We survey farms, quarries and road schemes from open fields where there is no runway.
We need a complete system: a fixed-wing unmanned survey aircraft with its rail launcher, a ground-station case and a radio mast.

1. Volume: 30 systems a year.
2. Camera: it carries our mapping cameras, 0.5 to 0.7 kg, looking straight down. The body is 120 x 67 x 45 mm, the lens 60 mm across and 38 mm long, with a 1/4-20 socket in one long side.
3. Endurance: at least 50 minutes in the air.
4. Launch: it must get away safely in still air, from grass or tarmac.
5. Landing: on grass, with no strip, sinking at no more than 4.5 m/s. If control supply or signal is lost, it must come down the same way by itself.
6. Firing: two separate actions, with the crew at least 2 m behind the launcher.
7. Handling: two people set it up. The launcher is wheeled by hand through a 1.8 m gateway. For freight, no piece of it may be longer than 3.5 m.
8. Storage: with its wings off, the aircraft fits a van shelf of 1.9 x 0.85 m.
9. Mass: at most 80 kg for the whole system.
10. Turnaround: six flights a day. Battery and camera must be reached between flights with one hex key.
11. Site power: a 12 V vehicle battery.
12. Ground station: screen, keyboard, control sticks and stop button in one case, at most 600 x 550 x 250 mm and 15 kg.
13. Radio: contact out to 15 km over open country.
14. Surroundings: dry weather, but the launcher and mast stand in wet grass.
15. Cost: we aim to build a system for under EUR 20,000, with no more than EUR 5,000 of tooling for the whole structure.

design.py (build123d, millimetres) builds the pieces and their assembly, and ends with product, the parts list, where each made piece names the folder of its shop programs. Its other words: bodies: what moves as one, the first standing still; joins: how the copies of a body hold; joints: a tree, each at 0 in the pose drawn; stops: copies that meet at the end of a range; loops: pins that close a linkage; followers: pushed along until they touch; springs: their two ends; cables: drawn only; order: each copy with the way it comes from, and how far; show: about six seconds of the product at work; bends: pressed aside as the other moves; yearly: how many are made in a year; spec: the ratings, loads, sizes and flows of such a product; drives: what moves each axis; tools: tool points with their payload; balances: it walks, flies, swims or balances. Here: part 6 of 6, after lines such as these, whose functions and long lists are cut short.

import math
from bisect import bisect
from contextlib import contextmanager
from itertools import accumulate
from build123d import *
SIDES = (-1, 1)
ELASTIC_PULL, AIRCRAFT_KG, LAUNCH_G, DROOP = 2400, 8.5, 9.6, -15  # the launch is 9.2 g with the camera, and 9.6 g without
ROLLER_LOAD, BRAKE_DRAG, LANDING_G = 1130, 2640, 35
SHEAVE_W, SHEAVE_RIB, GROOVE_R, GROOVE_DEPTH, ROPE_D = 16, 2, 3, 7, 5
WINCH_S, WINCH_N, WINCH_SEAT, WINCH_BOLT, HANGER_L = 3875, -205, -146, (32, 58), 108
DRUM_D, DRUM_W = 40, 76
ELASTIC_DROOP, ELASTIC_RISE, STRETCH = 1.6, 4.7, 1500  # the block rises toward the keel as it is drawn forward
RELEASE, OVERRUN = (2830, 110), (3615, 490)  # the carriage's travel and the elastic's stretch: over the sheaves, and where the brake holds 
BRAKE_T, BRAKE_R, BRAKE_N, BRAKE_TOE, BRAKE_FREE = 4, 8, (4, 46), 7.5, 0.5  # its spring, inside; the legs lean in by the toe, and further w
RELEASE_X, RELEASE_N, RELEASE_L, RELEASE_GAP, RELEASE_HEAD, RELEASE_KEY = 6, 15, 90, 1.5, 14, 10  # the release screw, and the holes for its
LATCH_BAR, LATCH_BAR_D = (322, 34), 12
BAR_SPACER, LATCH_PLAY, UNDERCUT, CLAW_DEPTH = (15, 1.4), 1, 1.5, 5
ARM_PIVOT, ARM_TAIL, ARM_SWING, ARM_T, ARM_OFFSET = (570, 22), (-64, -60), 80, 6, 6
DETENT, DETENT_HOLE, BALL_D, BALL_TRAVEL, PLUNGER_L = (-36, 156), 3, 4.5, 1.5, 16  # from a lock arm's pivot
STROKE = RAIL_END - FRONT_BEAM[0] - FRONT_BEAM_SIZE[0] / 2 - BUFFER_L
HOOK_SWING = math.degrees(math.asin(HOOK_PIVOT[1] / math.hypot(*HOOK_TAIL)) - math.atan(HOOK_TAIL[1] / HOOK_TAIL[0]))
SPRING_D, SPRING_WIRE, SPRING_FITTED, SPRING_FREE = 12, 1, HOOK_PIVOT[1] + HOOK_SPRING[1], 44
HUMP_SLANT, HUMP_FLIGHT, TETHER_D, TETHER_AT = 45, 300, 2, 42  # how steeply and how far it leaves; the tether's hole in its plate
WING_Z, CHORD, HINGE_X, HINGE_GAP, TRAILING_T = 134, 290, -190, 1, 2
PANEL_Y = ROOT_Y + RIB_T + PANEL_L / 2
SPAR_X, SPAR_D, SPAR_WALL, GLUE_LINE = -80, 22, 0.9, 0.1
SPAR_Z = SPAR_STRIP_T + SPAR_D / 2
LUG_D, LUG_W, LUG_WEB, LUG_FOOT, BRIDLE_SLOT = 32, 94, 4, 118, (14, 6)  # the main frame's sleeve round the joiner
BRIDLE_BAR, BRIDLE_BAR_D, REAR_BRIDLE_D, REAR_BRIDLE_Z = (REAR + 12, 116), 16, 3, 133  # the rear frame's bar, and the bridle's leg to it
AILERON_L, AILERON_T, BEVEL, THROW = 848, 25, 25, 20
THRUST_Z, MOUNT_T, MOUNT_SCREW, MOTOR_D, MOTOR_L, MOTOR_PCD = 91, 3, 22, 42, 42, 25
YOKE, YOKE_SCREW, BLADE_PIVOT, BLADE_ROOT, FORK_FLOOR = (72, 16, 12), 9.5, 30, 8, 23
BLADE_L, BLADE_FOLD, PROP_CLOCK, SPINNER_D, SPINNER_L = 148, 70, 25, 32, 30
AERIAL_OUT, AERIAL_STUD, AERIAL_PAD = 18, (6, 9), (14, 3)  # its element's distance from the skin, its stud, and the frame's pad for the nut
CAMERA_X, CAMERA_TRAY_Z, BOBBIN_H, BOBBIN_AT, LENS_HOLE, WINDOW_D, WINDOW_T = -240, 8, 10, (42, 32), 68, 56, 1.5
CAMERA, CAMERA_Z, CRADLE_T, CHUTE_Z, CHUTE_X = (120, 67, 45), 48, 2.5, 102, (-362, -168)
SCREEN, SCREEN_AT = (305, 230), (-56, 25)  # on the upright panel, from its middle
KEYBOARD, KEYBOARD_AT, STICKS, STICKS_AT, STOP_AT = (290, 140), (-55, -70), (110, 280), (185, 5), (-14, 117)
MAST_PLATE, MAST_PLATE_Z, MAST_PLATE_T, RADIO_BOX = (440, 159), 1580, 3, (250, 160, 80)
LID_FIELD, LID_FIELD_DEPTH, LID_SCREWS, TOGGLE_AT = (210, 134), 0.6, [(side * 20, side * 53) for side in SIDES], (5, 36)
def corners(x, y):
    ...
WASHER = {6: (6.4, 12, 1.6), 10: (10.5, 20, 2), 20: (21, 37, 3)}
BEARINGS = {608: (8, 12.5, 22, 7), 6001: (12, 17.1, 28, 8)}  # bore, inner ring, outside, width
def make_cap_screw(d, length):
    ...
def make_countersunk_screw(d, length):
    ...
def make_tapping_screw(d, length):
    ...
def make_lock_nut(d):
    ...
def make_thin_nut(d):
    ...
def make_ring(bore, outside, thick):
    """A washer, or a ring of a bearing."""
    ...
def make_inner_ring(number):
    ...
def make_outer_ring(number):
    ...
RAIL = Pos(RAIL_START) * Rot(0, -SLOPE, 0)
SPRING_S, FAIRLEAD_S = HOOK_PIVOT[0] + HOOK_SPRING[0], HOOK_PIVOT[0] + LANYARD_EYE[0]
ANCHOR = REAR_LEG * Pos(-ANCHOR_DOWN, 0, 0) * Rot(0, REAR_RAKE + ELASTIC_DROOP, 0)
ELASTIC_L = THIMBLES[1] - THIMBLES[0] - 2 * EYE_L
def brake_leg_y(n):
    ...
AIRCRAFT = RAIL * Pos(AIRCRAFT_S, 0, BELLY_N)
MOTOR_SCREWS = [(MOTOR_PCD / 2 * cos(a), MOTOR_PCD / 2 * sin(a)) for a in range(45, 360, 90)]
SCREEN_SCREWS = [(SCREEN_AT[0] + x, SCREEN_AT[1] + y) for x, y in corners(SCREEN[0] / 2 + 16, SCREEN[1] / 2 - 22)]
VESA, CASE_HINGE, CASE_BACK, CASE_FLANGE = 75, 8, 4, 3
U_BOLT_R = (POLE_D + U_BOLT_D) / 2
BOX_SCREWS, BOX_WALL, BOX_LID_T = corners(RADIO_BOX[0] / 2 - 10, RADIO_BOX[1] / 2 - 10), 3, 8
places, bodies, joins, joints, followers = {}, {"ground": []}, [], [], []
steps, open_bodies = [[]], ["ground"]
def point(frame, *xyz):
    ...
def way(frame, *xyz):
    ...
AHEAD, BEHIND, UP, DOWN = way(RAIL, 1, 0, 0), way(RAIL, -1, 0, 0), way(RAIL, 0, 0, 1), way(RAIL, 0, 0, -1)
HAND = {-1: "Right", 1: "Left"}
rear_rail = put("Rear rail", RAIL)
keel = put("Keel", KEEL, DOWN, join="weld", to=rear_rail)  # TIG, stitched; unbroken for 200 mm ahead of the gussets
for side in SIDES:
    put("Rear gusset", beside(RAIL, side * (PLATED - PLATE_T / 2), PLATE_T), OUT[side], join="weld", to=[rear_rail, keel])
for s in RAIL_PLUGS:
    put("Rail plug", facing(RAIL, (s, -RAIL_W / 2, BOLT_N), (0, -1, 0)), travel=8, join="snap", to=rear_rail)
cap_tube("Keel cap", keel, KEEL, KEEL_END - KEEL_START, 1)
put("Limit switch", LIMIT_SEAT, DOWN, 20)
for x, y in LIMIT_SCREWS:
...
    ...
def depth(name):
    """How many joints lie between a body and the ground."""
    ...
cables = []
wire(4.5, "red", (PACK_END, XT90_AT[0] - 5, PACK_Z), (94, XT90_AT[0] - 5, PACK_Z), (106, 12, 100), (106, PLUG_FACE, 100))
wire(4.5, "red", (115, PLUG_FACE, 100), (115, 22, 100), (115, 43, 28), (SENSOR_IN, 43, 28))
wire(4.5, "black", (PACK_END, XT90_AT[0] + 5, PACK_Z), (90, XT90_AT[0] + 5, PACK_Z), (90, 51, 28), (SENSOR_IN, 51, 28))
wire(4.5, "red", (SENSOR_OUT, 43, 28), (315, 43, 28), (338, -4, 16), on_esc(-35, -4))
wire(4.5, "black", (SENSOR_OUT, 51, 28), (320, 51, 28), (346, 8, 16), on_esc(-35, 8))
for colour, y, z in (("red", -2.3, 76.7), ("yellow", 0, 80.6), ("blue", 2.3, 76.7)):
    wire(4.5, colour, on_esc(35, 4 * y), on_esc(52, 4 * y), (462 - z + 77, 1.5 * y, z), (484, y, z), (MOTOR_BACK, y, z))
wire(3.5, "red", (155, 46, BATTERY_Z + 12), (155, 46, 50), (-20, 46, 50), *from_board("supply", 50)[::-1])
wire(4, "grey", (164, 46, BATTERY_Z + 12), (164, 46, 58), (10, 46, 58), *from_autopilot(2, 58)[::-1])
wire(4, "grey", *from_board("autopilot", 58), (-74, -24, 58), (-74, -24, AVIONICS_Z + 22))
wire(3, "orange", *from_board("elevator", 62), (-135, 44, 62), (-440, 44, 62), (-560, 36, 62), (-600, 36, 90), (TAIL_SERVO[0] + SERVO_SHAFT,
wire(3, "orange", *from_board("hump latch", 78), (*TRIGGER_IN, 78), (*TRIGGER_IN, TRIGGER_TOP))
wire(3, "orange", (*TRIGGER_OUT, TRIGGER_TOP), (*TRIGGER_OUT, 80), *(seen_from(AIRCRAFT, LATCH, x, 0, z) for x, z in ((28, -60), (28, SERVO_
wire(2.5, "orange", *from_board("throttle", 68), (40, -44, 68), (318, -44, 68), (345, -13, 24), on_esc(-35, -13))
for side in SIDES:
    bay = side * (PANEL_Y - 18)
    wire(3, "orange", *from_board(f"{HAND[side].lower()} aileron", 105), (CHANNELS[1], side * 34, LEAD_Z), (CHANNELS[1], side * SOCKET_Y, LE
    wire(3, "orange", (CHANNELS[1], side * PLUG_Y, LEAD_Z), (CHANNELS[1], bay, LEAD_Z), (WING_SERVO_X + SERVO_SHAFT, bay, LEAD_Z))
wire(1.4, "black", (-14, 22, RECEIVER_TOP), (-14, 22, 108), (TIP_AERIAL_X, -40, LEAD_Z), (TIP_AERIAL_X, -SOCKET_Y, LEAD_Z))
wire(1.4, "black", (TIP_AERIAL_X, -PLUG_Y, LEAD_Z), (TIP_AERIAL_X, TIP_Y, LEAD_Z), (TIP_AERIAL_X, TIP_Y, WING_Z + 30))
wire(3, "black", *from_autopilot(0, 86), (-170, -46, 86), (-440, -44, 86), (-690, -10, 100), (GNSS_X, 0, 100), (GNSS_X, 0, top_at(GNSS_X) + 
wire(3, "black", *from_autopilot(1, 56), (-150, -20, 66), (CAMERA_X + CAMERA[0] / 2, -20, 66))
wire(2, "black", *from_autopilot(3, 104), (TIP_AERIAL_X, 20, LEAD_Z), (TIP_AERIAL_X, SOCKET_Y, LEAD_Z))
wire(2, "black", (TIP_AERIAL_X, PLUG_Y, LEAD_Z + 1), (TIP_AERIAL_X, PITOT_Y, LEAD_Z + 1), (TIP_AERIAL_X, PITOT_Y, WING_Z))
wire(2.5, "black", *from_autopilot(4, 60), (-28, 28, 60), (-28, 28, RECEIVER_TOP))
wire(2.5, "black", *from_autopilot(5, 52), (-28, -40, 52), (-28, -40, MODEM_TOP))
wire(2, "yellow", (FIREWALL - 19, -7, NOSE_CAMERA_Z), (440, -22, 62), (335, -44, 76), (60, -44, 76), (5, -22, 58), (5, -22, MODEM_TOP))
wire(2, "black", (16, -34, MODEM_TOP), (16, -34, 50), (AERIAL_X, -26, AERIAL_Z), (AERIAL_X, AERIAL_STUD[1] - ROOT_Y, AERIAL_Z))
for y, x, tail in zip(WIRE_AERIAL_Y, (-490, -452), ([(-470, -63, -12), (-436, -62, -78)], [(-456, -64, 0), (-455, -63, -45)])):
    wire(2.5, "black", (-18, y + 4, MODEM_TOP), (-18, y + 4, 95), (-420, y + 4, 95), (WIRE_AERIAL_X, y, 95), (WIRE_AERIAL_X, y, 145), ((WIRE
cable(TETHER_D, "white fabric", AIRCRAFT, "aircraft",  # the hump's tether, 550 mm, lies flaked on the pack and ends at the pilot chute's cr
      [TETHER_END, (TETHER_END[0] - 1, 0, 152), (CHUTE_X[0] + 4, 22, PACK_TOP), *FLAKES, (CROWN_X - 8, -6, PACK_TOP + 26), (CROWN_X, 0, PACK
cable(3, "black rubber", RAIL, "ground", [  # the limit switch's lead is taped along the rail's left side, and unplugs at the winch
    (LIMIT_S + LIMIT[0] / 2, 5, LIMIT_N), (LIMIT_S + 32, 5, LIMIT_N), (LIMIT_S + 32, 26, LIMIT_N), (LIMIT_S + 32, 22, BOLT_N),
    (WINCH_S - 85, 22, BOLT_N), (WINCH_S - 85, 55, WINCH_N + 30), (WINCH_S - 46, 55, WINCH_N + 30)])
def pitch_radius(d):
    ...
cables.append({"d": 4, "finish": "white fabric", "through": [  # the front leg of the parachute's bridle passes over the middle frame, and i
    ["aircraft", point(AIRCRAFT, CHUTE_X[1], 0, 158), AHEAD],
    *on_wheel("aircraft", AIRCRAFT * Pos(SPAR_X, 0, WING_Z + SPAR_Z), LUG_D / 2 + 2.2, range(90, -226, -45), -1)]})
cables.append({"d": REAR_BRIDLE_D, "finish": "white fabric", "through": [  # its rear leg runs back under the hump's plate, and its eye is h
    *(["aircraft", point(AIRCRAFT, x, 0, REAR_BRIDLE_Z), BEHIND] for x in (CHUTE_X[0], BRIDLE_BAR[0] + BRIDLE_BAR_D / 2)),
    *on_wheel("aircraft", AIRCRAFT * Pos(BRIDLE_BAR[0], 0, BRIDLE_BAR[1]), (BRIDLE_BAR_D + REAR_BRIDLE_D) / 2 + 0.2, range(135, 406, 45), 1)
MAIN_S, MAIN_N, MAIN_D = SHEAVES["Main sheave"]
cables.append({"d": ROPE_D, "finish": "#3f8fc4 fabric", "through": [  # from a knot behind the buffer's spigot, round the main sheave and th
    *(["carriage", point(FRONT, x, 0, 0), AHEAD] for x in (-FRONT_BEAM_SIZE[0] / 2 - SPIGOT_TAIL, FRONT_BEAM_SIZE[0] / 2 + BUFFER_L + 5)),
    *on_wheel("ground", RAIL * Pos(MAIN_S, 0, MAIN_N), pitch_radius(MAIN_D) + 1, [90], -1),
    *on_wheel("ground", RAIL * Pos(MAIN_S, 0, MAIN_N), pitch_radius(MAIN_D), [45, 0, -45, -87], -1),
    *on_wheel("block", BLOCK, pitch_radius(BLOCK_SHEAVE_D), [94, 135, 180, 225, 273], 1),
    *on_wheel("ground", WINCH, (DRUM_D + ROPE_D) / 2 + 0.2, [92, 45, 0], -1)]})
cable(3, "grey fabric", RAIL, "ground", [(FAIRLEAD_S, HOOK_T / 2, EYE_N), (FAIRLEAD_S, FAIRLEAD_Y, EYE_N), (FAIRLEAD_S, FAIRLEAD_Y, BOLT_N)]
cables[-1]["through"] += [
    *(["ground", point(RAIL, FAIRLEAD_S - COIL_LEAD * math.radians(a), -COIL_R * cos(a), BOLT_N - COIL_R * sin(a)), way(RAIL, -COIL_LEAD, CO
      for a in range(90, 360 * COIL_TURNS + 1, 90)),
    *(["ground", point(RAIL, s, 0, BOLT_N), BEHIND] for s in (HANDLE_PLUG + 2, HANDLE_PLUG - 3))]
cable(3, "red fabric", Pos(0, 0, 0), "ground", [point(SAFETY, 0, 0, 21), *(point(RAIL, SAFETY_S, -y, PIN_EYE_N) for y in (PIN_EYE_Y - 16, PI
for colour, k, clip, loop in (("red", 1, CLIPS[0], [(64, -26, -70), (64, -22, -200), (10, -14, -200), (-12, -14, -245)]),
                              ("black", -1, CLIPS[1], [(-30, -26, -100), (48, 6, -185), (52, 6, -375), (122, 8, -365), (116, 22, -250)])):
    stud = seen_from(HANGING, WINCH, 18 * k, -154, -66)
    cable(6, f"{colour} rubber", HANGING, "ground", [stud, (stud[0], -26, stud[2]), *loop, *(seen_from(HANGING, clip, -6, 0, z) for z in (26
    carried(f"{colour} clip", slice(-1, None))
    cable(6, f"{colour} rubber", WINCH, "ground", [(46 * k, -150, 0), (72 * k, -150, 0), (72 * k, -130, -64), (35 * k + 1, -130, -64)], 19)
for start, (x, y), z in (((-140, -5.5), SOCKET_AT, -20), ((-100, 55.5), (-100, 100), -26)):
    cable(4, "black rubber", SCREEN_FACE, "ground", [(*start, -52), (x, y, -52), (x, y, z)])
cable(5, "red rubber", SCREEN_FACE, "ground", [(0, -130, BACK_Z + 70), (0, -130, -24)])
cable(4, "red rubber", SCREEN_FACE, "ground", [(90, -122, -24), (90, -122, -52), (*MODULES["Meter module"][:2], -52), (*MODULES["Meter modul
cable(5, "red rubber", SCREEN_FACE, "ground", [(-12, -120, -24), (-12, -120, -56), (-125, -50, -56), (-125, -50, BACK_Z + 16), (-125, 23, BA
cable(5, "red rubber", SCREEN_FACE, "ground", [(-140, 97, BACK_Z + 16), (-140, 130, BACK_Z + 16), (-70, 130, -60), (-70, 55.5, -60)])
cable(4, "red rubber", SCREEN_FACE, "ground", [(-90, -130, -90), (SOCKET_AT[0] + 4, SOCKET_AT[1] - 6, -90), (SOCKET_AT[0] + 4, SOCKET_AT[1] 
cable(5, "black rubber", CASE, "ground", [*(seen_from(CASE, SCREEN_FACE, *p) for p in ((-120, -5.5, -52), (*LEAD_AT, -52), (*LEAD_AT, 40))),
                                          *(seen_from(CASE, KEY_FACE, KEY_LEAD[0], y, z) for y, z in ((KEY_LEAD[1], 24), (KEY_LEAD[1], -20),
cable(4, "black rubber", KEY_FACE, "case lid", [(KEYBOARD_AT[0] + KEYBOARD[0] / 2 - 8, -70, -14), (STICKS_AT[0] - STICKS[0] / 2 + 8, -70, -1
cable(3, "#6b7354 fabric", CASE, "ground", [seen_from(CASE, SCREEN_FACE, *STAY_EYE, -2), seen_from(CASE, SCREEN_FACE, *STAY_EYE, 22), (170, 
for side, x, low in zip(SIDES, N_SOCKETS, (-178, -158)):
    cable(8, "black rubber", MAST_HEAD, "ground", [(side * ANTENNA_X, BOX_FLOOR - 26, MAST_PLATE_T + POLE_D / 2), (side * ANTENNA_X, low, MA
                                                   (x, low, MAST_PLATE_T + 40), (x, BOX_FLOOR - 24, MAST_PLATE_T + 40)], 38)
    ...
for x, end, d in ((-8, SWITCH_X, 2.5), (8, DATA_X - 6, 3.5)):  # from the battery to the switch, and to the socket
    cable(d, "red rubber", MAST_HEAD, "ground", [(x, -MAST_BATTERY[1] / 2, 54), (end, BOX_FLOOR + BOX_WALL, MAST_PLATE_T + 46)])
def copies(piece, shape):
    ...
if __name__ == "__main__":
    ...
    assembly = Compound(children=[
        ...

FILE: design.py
        *copies("Cap screw M8x30", make_cap_screw(8, 30)),  # Cap screw M8x30
        *copies("Cap screw M8x40", make_cap_screw(8, 40)),  # Cap screw M8x40
        *copies("Cap screw M8x65", make_cap_screw(8, 65)),  # Cap screw M8x65
        *copies("Countersunk screw M3x8", make_countersunk_screw(3, 8)),  # Countersunk screw M3x8
        *copies("Countersunk screw M4x16", make_countersunk_screw(4, 16)),  # Countersunk screw M4x16
        *copies("Inner ring 6001", make_inner_ring(6001)),  # Inner ring 6001
        *copies("Inner ring 608", make_inner_ring(608)),  # Inner ring 608
        *copies("Lock nut M10", make_lock_nut(10)),  # Lock nut M10
        *copies("Lock nut M3", make_lock_nut(3)),  # Lock nut M3
        *copies("Lock nut M4", make_lock_nut(4)),  # Lock nut M4
        *copies("Lock nut M5", make_lock_nut(5)),  # Lock nut M5
        *copies("Lock nut M6", make_lock_nut(6)),  # Lock nut M6
        *copies("Lock nut M8", make_lock_nut(8)),  # Lock nut M8
        *copies("Outer ring 6001", make_outer_ring(6001)),  # Outer ring 6001
        *copies("Outer ring 608", make_outer_ring(608)),  # Outer ring 608
        *copies("Tapping screw 2.9x6.5", make_tapping_screw(2.9, 6.5)),  # Tapping screw 2.9x6.5
        *copies("Tapping screw 2.9x9.5", make_tapping_screw(2.9, 9.5)),  # Tapping screw 2.9x9.5
        *copies("Thin nut M6", make_thin_nut(6)),  # Thin nut M6
        *copies("Thin nut M8", make_thin_nut(8)),  # Thin nut M8
        *copies("Washer M10", make_ring(*WASHER[10])),  # Washer M10
        *copies("Washer M20", make_ring(*WASHER[20])),  # Washer M20
        *copies("Washer M6", make_ring(*WASHER[6])),  # Washer M6
    ])

OLIVE, DARK_OLIVE, GREY, WING_GREY, YELLOW = "#4a5246 paint", "#262b24 paint", "#767c90 paint", "#2a3346 paint", "#f7b414 paint"
PROFILE, SHEET, BAR, STEEL = "aluminium 6063-T6", "aluminium 5052-H32", "aluminium 6061-T6", "mild steel S235"


def made(material, finish, *names, **words):
    return {name: {"folder": name.lower().replace(" ", "_"), "material": material, "finish": finish, **words} for name in names}


def bought(what, finish, material, grams, **words):
    return {"bought": what, "finish": finish, "material": material, "grams": grams, **words}


def thread(male, d, start, end):
    pitch = {3: 0.5, 4: 0.7, 5: 0.8, 6: 1, 6.35: 1.27, 8: 1.25, 16: 1}[d]
    return {"male": male, "d": d, "pitch": pitch, "from": list(start), "to": list(end)}


STANDARDS = {"Bolt": "ISO4017", "Button screw": "ISO7380", "Cap screw": "ISO4762", "Countersunk screw": "ISO10642", "Tapping screw": "TAPPING",
             "Lock nut": "ISO10511", "Thin nut": "ISO4035", "Washer": "ISO7089", "E-clip": "DIN6799", "Inner ring": "BEARING", "Outer ring": "BEARING"}
WINCH_UNIT = "winch gear motor 12 V 700 W, planetary 153:1, with drum, brake, free-spool knob, hold-to-run radio contactor with a limit input, 30 A breaker and load cut-out"
ELASTIC_UNIT = "endless hank of 14 mm elastic cord, four strands, whipped round thimbles 1112 mm apart; 900 N at 20% and 2400 N at 135% stretch, rated to 150%, where its braid locks"
PLUNGER_UNIT = "ball plunger M8 x 16, ball 4.5 mm, travel 1.5 mm, 36 to 60 N"
MOTOR_UNIT, SERVO_UNIT = "brushless outrunner motor 42 mm, 470 rpm/V, 22.2 V 1000 W", "standard servo 40 x 20 x 38, 6 V, 1.5 N m, metal gears, O-rings"
CASE_UNIT, TRIPOD_UNIT, WHEEL_UNIT = "watertight transport case 536 x 390 x 216 with panel frames", "braced tripod stand with 35 mm pole", "polyurethane wheel 260 x 85, bore 20"
pieces = {
    **made(PROFILE, DARK_OLIVE, "Rear rail", "Middle rail", "Front rail", "Keel"),
    **made("aluminium 6082-T6", OLIVE, "Rear leg"),
    **made(PROFILE, OLIVE, "Front leg", "Brace", "Cross member"),
    **made(PROFILE, DARK_OLIVE, "Belly arm"),
    **made(SHEET, OLIVE, "Sheave plate", "Left sheave plate", "Right hanger", "Left hanger", "Right head gusset", "Left head gusset", "Right nose gusset", "Left nose gusset", "Knee plate", "Cross plate"),
    **made(SHEET, DARK_OLIVE, "Rear gusset", "End plate", "Cheek", "Upright", "Carriage deck"),
    **made(SHEET, "aluminium", "Carriage stay", "Block cheek", "Motor mount", "Keel strap"),
    **made(STEEL, "#55585e paint", "Axle beam", "Axle cap", "Axle stub", "Leg socket"),
    **made(STEEL, DARK_OLIVE, "Shoe sole", "Shoe cheek", "Latch bracket", "Eye bracket", "Brake strip"),
    **made(STEEL, "zinc steel", "Brake jaw"),
    **made("stainless steel 304", "stainless steel", "Link", "Hook spring", "Aileron rod", "Elevator rod"),
    **made("alloy steel 42CrMo4", "blackened steel", "Hook", "Latch bar", "Brake spring"),
    **made(BAR, "black paint", "Main sheave", "Overrun sheave", "Spinner", "Yoke"),
    **made(BAR, "black anodised aluminium", "Arm catch"),
    **made("aluminium 7075-T6", "black anodised aluminium", "Buffer spigot"),
    **made(BAR, "aluminium", "Splice", "Block sheave", "Sheave spacer", "Sheave bush", "Bearing spacer", "Block spacer", "Link spacer", "Leg sleeve", "Pivot sleeve", "Brace sleeve"),
    **made(BAR, "aluminium", "Front beam", "Lock arm", "Roller standoff", "Belly sleeve", "Bar spacer", "Prop bar", "Brake bar", "Brake sleeve"),
    **made(BAR, "aluminium", "Wing spar", "Joiner plug", "Tail spar", "Incidence dowel"),
    **made("aluminium 7075-T6", "aluminium", "Wing joiner", "Launch peg", "Stop bar"),
    **made("brass C360", "brass", "Arm bush", "Hook bush"),
    **made("acetal (POM)", "black plastic", "Carriage roller"),
    **made("rubber", "black rubber", "Buffer", "Stop sleeve"),  # 70 Shore A
    **made(SHEET, GREY, "Right centre skin", "Left centre skin", "Right cowl", "Left cowl", "Tail cone", "Nose top", "Battery lid", "Tail deck"),
    **made("ASA", "#17171c plastic", "Camera hatch", "Chin skid"),
    **made("ASA", "#8d8480 plastic", "Avionics hatch"),
    **made("ASA", "#f7b414 plastic", "Hump", "Hump plate"),
    **made("acrylic", "clear", "Camera window"),
    **made("PA12", "#c9c9c4 plastic", "Firewall", "Nose frame", "Main frame", "Middle frame", "Parachute tray", "Rear frame", "Tail frame", "Tail saddle", "Battery tray", "Avionics tray", "Camera tray", "Camera cradle"),
    **made("PA12", "#1c1c20 plastic", "Fin bracket", "Horn", "Servo mount", "Mount plug", "Peg collar", "Hump hook", "Lanyard handle", "Stick pocket", "Button pocket"),
    **made("PA12", YELLOW, "Right tip cap", "Left tip cap"),
    **made("foam", WING_GREY, "Wing panel", "Tailplane"),
    **made("foam", YELLOW, "Aileron"),
    **made("cedar", YELLOW, "Elevator"),  # too thin to be stiff in foam
    **made("plywood", WING_GREY, "Root rib", "Spar strip"),
    **made("plywood", "#0e0e14 paint", "Fin", "Tip rib", "Belly skid"),
    **made("FR4", "green plastic", "Power board"),
    **made(SHEET, "#bcd9ee paint", "Screen panel", "Keyboard panel"),
    **made(SHEET, "#9fb6cc paint", "Mast plate"),
    **{name: {"bought": f"{STANDARDS[kind]} {size}"} for name in places for kind, _, size in [name.rpartition(" ")] if kind in STANDARDS},
    "Insert": {"bought": "INSERT M3x4"},
    "Fairlead": bought("through-deck bush for 4 mm cord, 8 mm hole", "stainless steel", "stainless steel 304", 2),
    "Plunger": bought(PLUNGER_UNIT, "blackened steel", "free-cutting steel 11SMnPb30", 4, threads=[thread(True, 8, (0, 0, 0), (0, 0, PLUNGER_L))]),
    "Plunger ball": bought(PLUNGER_UNIT, "chrome", "bearing steel 100Cr6", 0.4),
    "Ground stake": bought("ground stake 20 x 400 with a forged head", "black paint", STEEL, 980),
    **{name: bought(f"large washer ISO 7093 M{d}", "stainless steel", "stainless steel 304", grams) for name, d, grams in (("Large washer", 6, 3), ("Large washer M8", 8, 6), ("Large washer M10", 10, 12))},
    "Rail plug": bought("dome plug for a 9 mm hole", "#3a3d3a plastic", "LDPE", 0.6),
    "Limit switch": bought("wide-gap reed switch 40 x 19 x 7, sealed, normally closed, 12 V 0.5 A, opens 85 mm from its magnet", "black plastic", "PA6", 12),
    "Block magnet": bought("cased ring magnet 24 x 20, bore 4.5, for the reed switch", "black plastic", "PA6", 45),
    "Brake lining": bought("sintered bronze friction lining 80 x 5 x 3, friction 0.4, for bonding", "brass", "sintered bronze", 8),
    "Release screw": bought("socket head screw M8 x 90, 8.8, fully threaded, with a locking patch", "zinc steel", "bolt steel 23MnB4", 36, threads=[thread(True, 8, (0, 0, 0), (0, 0, -RELEASE_L))]),
    "Tyre": bought(WHEEL_UNIT, "#f5dc1e plastic", "TPU", 900),
    "Wheel rim": bought(WHEEL_UNIT, "#8a8f98 paint", STEEL, 400),
    "Linch pin": bought("linch pin clip 6 x 34 with spring ring", "zinc steel", STEEL, 18),
    "Winch": bought(WINCH_UNIT, "#26282c paint", STEEL, 5200, threads=[thread(False, 8, (s, y, WINCH_SEAT - WINCH_N), (s, y, WINCH_SEAT - WINCH_N - 18)) for s, y in corners(*WINCH_BOLT)]),
    "Winch drum": bought(WINCH_UNIT, "zinc steel", STEEL, 700),
    **{name: bought(f"ribbed insert for {size} box tube", "black plastic", "LDPE", grams)
       for name, size, grams in (("Leg cap", "40 x 40", 6), ("Brace cap", "30 x 30", 4), ("Arm cap", "20 x 20", 2))},
    "Keel cap": bought("ribbed guide insert for 50 x 40 box tube and a 20 mm rod", "black plastic", "LDPE", 18),
    "Red clip": bought("battery clip 100 A, red", "red plastic", STEEL, 45),
    "Black clip": bought("battery clip 100 A, black", "black plastic", STEEL, 45),
    "Belly tyre": bought("rubber roller 75 x 24, bore 10", "black rubber", "rubber", 70),
    "Belly hub": bought("rubber roller 75 x 24, bore 10", "#b9bcc2 plastic", "PA6", 15),
    "Elastic": bought(ELASTIC_UNIT, "black rubber", "rubber", 620),
    "Elastic eye": bought(ELASTIC_UNIT, "black rubber", "rubber", 45),
    "Whipping": bought(ELASTIC_UNIT, "#a87a4a fabric", "fabric", 5),
    "Thimble": bought(ELASTIC_UNIT, "aluminium", BAR, 25),
    "Safety pin": bought("detent pin 8 x 16 with spring balls, which let go at 20 to 40 N, and an end for a lanyard", "red paint", "stainless steel 304", 25),
    "Motor stator": bought(MOTOR_UNIT, "aluminium", BAR, 170, threads=[thread(False, 3, (x, y, 0), (x, y, 6)) for x, y in MOTOR_SCREWS]),
    "Motor rotor": bought(MOTOR_UNIT, "chrome", STEEL, 110, threads=[thread(True, 6, (0, 0, MOTOR_L + YOKE[2] + 10), (0, 0, MOTOR_L + YOKE[2] - 2)),
                                                                     *(thread(False, 3, (k * YOKE_SCREW, 0, MOTOR_L), (k * YOKE_SCREW, 0, MOTOR_L - 5)) for k in SIDES)]),
    "Blade": bought("folding propeller blade 14 x 8, root 8 mm", "#1a2233 plastic", "PA6-GF30", 12),
    "Servo": bought(SERVO_UNIT, "black plastic", "PA6", 54),
    "Servo arm": bought(SERVO_UNIT, "white plastic", "PA6", 3),
    "Fixed leaf": bought("pinned nylon hinge 16 x 30", "#2a2a2e plastic", "PA6", 0.4),
    "Moving leaf": bought("pinned nylon hinge 16 x 30", "#2a2a2e plastic", "PA6", 0.3),
    "Rod keeper": bought("push-on retaining clip for 3 mm rod", "white plastic", "PA6", 0.1),
    "Battery": bought("lithium-ion battery 6S3P of 21700 cells, 21.6 V 15 Ah, 75 A, with 100 A protection board, thermistor and XT90 socket", "#2f8f46 plastic", "PVC", 1400),  # an hour at 300 W
    "Battery plug": bought("XT90 plug, 90 A", "#e8b400 plastic", "PA6", 9),
    "Root socket": bought("blind-mate spring-pin socket 8 mm, 4 poles, 3 A", "chrome", "brass C360", 2),
    "Root plug": bought("blind-mate contact plug 8 mm, 4 poles, 3 A", "chrome", "brass C360", 1),
    "Aerial socket": bought("blind-mate coaxial socket 8 mm, 50 ohm", "brass", "brass C360", 2),
    "Aerial plug": bought("blind-mate coaxial plug 8 mm, 50 ohm", "brass", "brass C360", 1),
    "Battery strap": bought("hook-and-loop strap 20 x 400", "black fabric", "fabric", 8),
    "Speed controller": bought("brushless speed controller 6S 80 A with brake", "#22252b plastic", BAR, 75),
    "Current sensor": bought("inline current and voltage sensor 90 A, with a regulator 5.2 V 5 A and a 10 A fused tap", "black plastic", "ABS", 30),
    "Arming plug": bought("XT90 panel socket with arming loop plug, 90 A", "#e8b400 plastic", "PA6", 22),
    "Autopilot": bought("autopilot 5 V 2.5 W, two inertial units, barometer, override processor", "#1b1b1f plastic", "ABS", 40),
    "Damper pad": bought("self-adhesive foam damper pad 12 x 12 x 6", "grey foam", "foam", 0.3),
    "Modem": bought("telemetry and video modem 5 V 4 W", "aluminium", BAR, 35),
    "Receiver": bought("safety pilot's receiver 2.4 GHz, 5 V 0.5 W", "black plastic", "ABS", 12),
    "Parachute trigger": bought("fail-safe parachute trigger, servo output 6 V 3 A, with its own 7.4 V 0.35 Ah lithium battery, protection, thermistor and 6 V charger", "red plastic", "ABS", 45),
    "GNSS receiver": bought("RTK satellite receiver with compass, 5 V 1 W", "white plastic", "ASA", 32),
    "Grommet": bought("rubber grommet for a 6 mm hole", "black rubber", "rubber", 0.2),
    "Panel grommet": bought("rubber grommet for a 10 mm hole", "black rubber", "rubber", 0.5),
    "Side aerial": bought("right-angle dipole antenna 2.4 GHz, M6 bulkhead stud", "black plastic", "ABS", 12, threads=[thread(True, AERIAL_STUD[0], (0, 0, 0), (0, 0, -AERIAL_STUD[1]))]),
    "Tip aerial": bought("stub antenna 2.4 GHz", "black plastic", "ABS", 3),
    "Pitot": bought("pitot tube with airspeed sensor, 5 V 0.1 W", "aluminium", BAR, 16),
    "Nose camera": bought("19 mm video camera, 5 V 1 W", "black plastic", "ABS", 9),
    "Mapping camera": bought("24 MP mapping camera with 20 mm lens, 5 V 4 W", "#202024 plastic", "PC", 480,
                             threads=[thread(False, 6.35, (0, -CAMERA[1] / 2, CAMERA[2] / 2), (0, 7 - CAMERA[1] / 2, CAMERA[2] / 2))]),
    "Camera screw": bought("knurled camera screw 1/4-20 x 9", "stainless steel", "stainless steel 304", 8, threads=[thread(True, 6.35, (0, 0, 0), (0, 0, -9))]),
    "Bobbin": bought("rubber bobbin mount 10 x 10, M3 female both ends", "black rubber", "rubber", 2, threads=[thread(False, 3, (0, 0, 0), (0, 0, 4.5)), thread(False, 3, (0, 0, BOBBIN_H), (0, 0, BOBBIN_H - 4.5))]),
    "Parachute": bought("packed annular parachute 4.5 m2, drag coefficient 2.2, with spring pilot chute, 15 N, and a bridle with legs of 600 and 705 mm", "#e8641c fabric", "fabric", 390),  # it sinks at 3.7 m/s
    "Case body": bought(CASE_UNIT, "#3f4f48 plastic", "PP", 3100),
    "Case lid": bought(CASE_UNIT, "#3f4f48 plastic", "PP", 1600),
    "Case battery": bought("lithium battery pack 14.4 V 20 Ah with protection and thermistor", "black plastic", "ABS", 1700),
    "Case converter": bought("buck-boost converter, 9 to 18 V in, 12 V 8 A out", "aluminium", "aluminium A380", 280),
    "Screen": bought("open-frame monitor 15 inch, 12 V 20 W", "#6f9be0 plastic", "glass", 2100,
                     threads=[*(thread(False, 3, (x - SCREEN_AT[0], y - SCREEN_AT[1], 0), (x - SCREEN_AT[0], y - SCREEN_AT[1], -6)) for x, y in SCREEN_SCREWS),
                              *(thread(False, 4, (x, y, -24), (x, y, -14)) for x, y in corners(VESA / 2, VESA / 2))]),
    "Computer": bought("fanless computer 12 V 25 W, VESA 75", "aluminium", BAR, 900),
    "Meter module": bought("panel volt and ampere meter, 6 to 30 V", "#7d8594 plastic", "ABS", 60),
    "Switch module": bought("panel of five guarded toggle switches with fuses, 24 V 10 A", "#6b6f78 paint", BAR, 190),
    "Link socket": bought("panel socket, sealed, for the charger and the mast's data lead", "black plastic", "PA6", 30),
    "Keyboard": bought("panel-mount keyboard, USB", "#8792a6 plastic", "ABS", 450),
    "Stick module": bought("panel-mount joystick unit with a seat for a stop button, USB", "#2b2f36 plastic", "ABS", 380, threads=[thread(False, 16, (*STOP_AT, 3), (*STOP_AT, -11))]),
    "Stop button": bought("mushroom stop button M16 x 1, plug-in", "red plastic", "ABS", 20, threads=[thread(True, 16, (0, 0, 0), (0, 0, -10))]),
    "Tripod": bought(TRIPOD_UNIT, "aluminium", BAR, 2100),
    "Tripod hub": bought(TRIPOD_UNIT, "black plastic", "PA6", 180),
    "Tripod clamp": bought(TRIPOD_UNIT, "black plastic", "PA6", 70),
    "Tripod foot": bought(TRIPOD_UNIT, "black rubber", "rubber", 25),
    "Radio box": bought("die-cast enclosure 250 x 160 x 80 with gasketed lid, N sockets, data socket and fused switch", "#b9c4e2 paint", "aluminium A380", 1100,
                        threads=[thread(False, 4, (x, y, RADIO_BOX[2] - BOX_LID_T), (x, y, RADIO_BOX[2] - BOX_LID_T - 14)) for x, y in BOX_SCREWS]),
    "Radio lid": bought("enclosure lid 250 x 160", "#b9c4e2 paint", "aluminium A380", 450, threads=[thread(False, 4, (x, y, BOX_LID_T - LID_FIELD_DEPTH), (x, y, 0)) for x, y in LID_SCREWS]),
    "Sealing washer": bought("self-centring bonded seal M6, stainless and EPDM", "stainless steel", "stainless steel 304", 1),
    "Mast battery": bought("lithium battery pack 11.1 V 5 Ah with protection and thermistor", "blue plastic", "PVC", 300),
    "Ground radio": bought("radio modem 12 V 5 W", "aluminium", BAR, 160),
    "Short antenna": bought("collinear rod antenna 1.0 m, N connector", "white plastic", "PVC", 650),
    "Long antenna": bought("collinear rod antenna 1.2 m, N connector", "white plastic", "PVC", 850),
    "U-bolt": bought("U-bolt M6 for 35 mm tube", "stainless steel", "stainless steel 304", 28, threads=[thread(True, 6, (k * U_BOLT_R, 0, -34), (k * U_BOLT_R, 0, -12)) for k in SIDES]),
}

SERVO_JOINTS = ("elevator servo", "hump latch", "right aileron servo", "left aileron servo")
product = {
    "name": "Fixed-wing surveying UAV with rail launcher",
    "yearly": 30,
    "pieces": pieces,
    "bodies": bodies,
    "joins": joins,
    "joints": sorted(joints, key=lambda j: depth(j["on"])),
    "loops": loops,
    "followers": followers,
    "stops": [
        {"joint": "stake", "at": 0, "between": ["Ground stake-1", "Keel cap-1"]},
        {"joint": "launch", "at": 0, "between": ["Bar spacer-1", "Latch bracket-1"]},
        {"joint": "launch", "at": STROKE, "between": ["Buffer spigot-1", "End plate-1"]},
        *({"joint": "latch", "at": at, "between": ["Hook-1", "Rear rail-1"]} for at in (0, HOOK_SWING)),  # its heel; its tail
        {"joint": "flight", "at": 0, "between": ["Launch peg-1", "Upright-1"]},
        *({"joint": name, "at": at, "between": [f"Lock arm-{k}", f"Stop sleeve-{k}"]} for k, name in enumerate(ARMS_OPEN, 1) for at in (0, ARM_SWING)),
        *({"joint": f"blade {k}", "at": BLADE_FOLD, "between": [f"Blade-{k}", "Yoke-1"]} for k in (1, 2)),
        *({"joint": "case lid", "at": at, "between": ["Case lid-1", "Case body-1"]} for at in (0, 90)),
        *({"joint": f"{HAND[side].lower()} jaw", "at": 0, "between": [f"Brake jaw-{k}", "Brake sleeve-1"]} for k, side in enumerate(SIDES, 1)),
        {"joint": "hump", "at": 0, "between": ["Hump plate-1", "Middle frame-1"]},
    ],
    "bends": [["Parachute-1", "Hump-1"]],
    "springs": [
        {"copy": "Hook spring-1", "from": ["ground", point(RAIL, SPRING_S, 0, 0)], "to": ["hook", point(RAIL, SPRING_S, 0, SPRING_FITTED)]},
        {"copy": brake_spring, **{end: [f"{HAND[side].lower()} jaw", point(BRAKE, 0, side * brake_leg_y(BRAKE_N[0]), BRAKE_N[0])] for end, side in zip(("from", "to"), SIDES)}},
        {"copy": "Elastic-1", "from": ["ground", point(ELASTIC, 0, 0, 0)], "to": ["block", point(ELASTIC, 0, 0, ELASTIC_L)]},
    ],

    "drives": [
        {"joint": "propeller", "by": ["Motor stator-1", "Motor rotor-1"], "rated": 0.9, "peak": 1.2, "speed": 51000},  # at 45 A and 60 A
        {"joint": "winch", "by": ["Winch-1", "Winch drum-1"], "rated": 60, "peak": 160, "speed": 120, "brake": True},
        *({"joint": name, "by": [f"Servo-{k}", f"Servo arm-{k}"], "rated": 0.8, "peak": 1.5, "speed": 400} for k, name in enumerate(SERVO_JOINTS, 1)),
    ],
    "tools": [{"on": "Camera cradle-1", "at": point(AIRCRAFT, CAMERA_X, 0, CAMERA_Z), "payload_kg": 0.7}],
    "balances": True,
    "cables": cables,
    "order": steps[0],
    "show": [
        {"move": {"right aileron servo": THROW, "left aileron servo": -THROW, "elevator servo": THROW}, "seconds": 0.5},
        {"move": {"right aileron servo": -THROW, "left aileron servo": THROW, "elevator servo": -THROW}, "seconds": 0.6},
        {"move": {"right aileron servo": DROOP, "left aileron servo": DROOP, "elevator servo": 0, "winch": 2 * STRETCH * 360 / (math.pi * (DRUM_D + ROPE_D)), "stretch": STRETCH}, "seconds": 1.2},
        {"move": {"safety pin": 60}, "seconds": 0.3},
        {"move": {"latch": HOOK_SWING}, "seconds": 0.2},
        {"move": {"launch": RELEASE[0], "stretch": RELEASE[1], "main sheave": math.degrees(RELEASE[0] / pitch_radius(MAIN_D))}, "seconds": 0.9, "steady": True},
        {"move": {"launch": RELEASE[0] + 300, "stretch": RELEASE[1] + 120, "flight": 20, **ARMS_OPEN}, "seconds": 0.1, "steady": True},
        {"move": {"launch": OVERRUN[0], "stretch": OVERRUN[1], "flight": 400, "overrun sheave": 900, "blade 1": BLADE_FOLD, "blade 2": BLADE_FOLD}, "seconds": 0.4, "steady": True},
        {"move": {"flight": 2400, "propeller": 2520, "elevator servo": 8, "right aileron servo": 10, "left aileron servo": -10}, "seconds": 1, "steady": True},
        {"move": {"flight": 2600, "propeller": 2880, "hump latch": 90}, "seconds": 0.2, "steady": True},
        {"move": {"flight": 3000, "hump": HUMP_FLIGHT}, "seconds": 0.5, "steady": True},
    ],
    "spec": {
        "grams": 66000,
        "volts": 21.6,
        "watts": 1000,
        "loads": [
            {"on": "Thimble-1", "newtons": ELASTIC_PULL, "way": way(ANCHOR, 1, 0, 0)},  # the elastic, cocked
            {"on": "Rear rail-1", "newtons": ELASTIC_PULL / 2, "way": BEHIND},  # the recoil, which acts together with it
            {"on": "Front beam-1", "newtons": ELASTIC_PULL / 2, "way": AHEAD},  # the rope
            {"on": "Hook-1", "newtons": ELASTIC_PULL / 2, "way": AHEAD, "at": point(RAIL, LATCH_BAR[0] + BEARINGS[6001][2] / 2 + LATCH_PLAY, 0, LATCH_BAR[1])},
            {"on": "Launch peg-1", "newtons": round(AIRCRAFT_KG * 9.81 * LAUNCH_G), "way": BEHIND},  # the aircraft
            *({"on": f"Belly sleeve-{k}", "newtons": 120, "way": DOWN} for k in (1, 2)),  # its pitching moment
            *({"on": f"Roller standoff-{k + 4 * n}", "newtons": ROLLER_LOAD, "way": push} for k, push in ((1, UP), (4, DOWN)) for n in (0, 1)),  # its tilting moment, as it comes on
            *({"on": f"Brake lining-{k}", "newtons": BRAKE_DRAG / 2, "way": BEHIND} for k in (1, 2)),
            {"on": "Belly skid-1", "newtons": round(AIRCRAFT_KG * 9.81 * LANDING_G), "way": UP},  # the landing, in turf that gives 20 mm
            *({"on": f"Wing spar-{k}", "newtons": 150, "way": UP, "at": point(AIRCRAFT, SPAR_X, side * PANEL_Y, WING_Z + SPAR_Z)} for k, side in enumerate(SIDES, 1)),  # lift at 3.8 g
            {"on": "Main frame-1", "newtons": 1200, "way": way(AIRCRAFT, -1, 0, 1), "at": point(AIRCRAFT, SPAR_X, 0, WING_Z + SPAR_Z - LUG_D / 2)},  # the bridle as the parachute opens, 15 g
            {"on": "Rear frame-1", "newtons": 500, "way": way(AIRCRAFT, 1, 0, 2), "at": point(AIRCRAFT, BRIDLE_BAR[0], 0, BRIDLE_BAR[1] - BRIDLE_BAR_D / 2)},  # its rear leg, as it checks the swing
        ],
    },
}
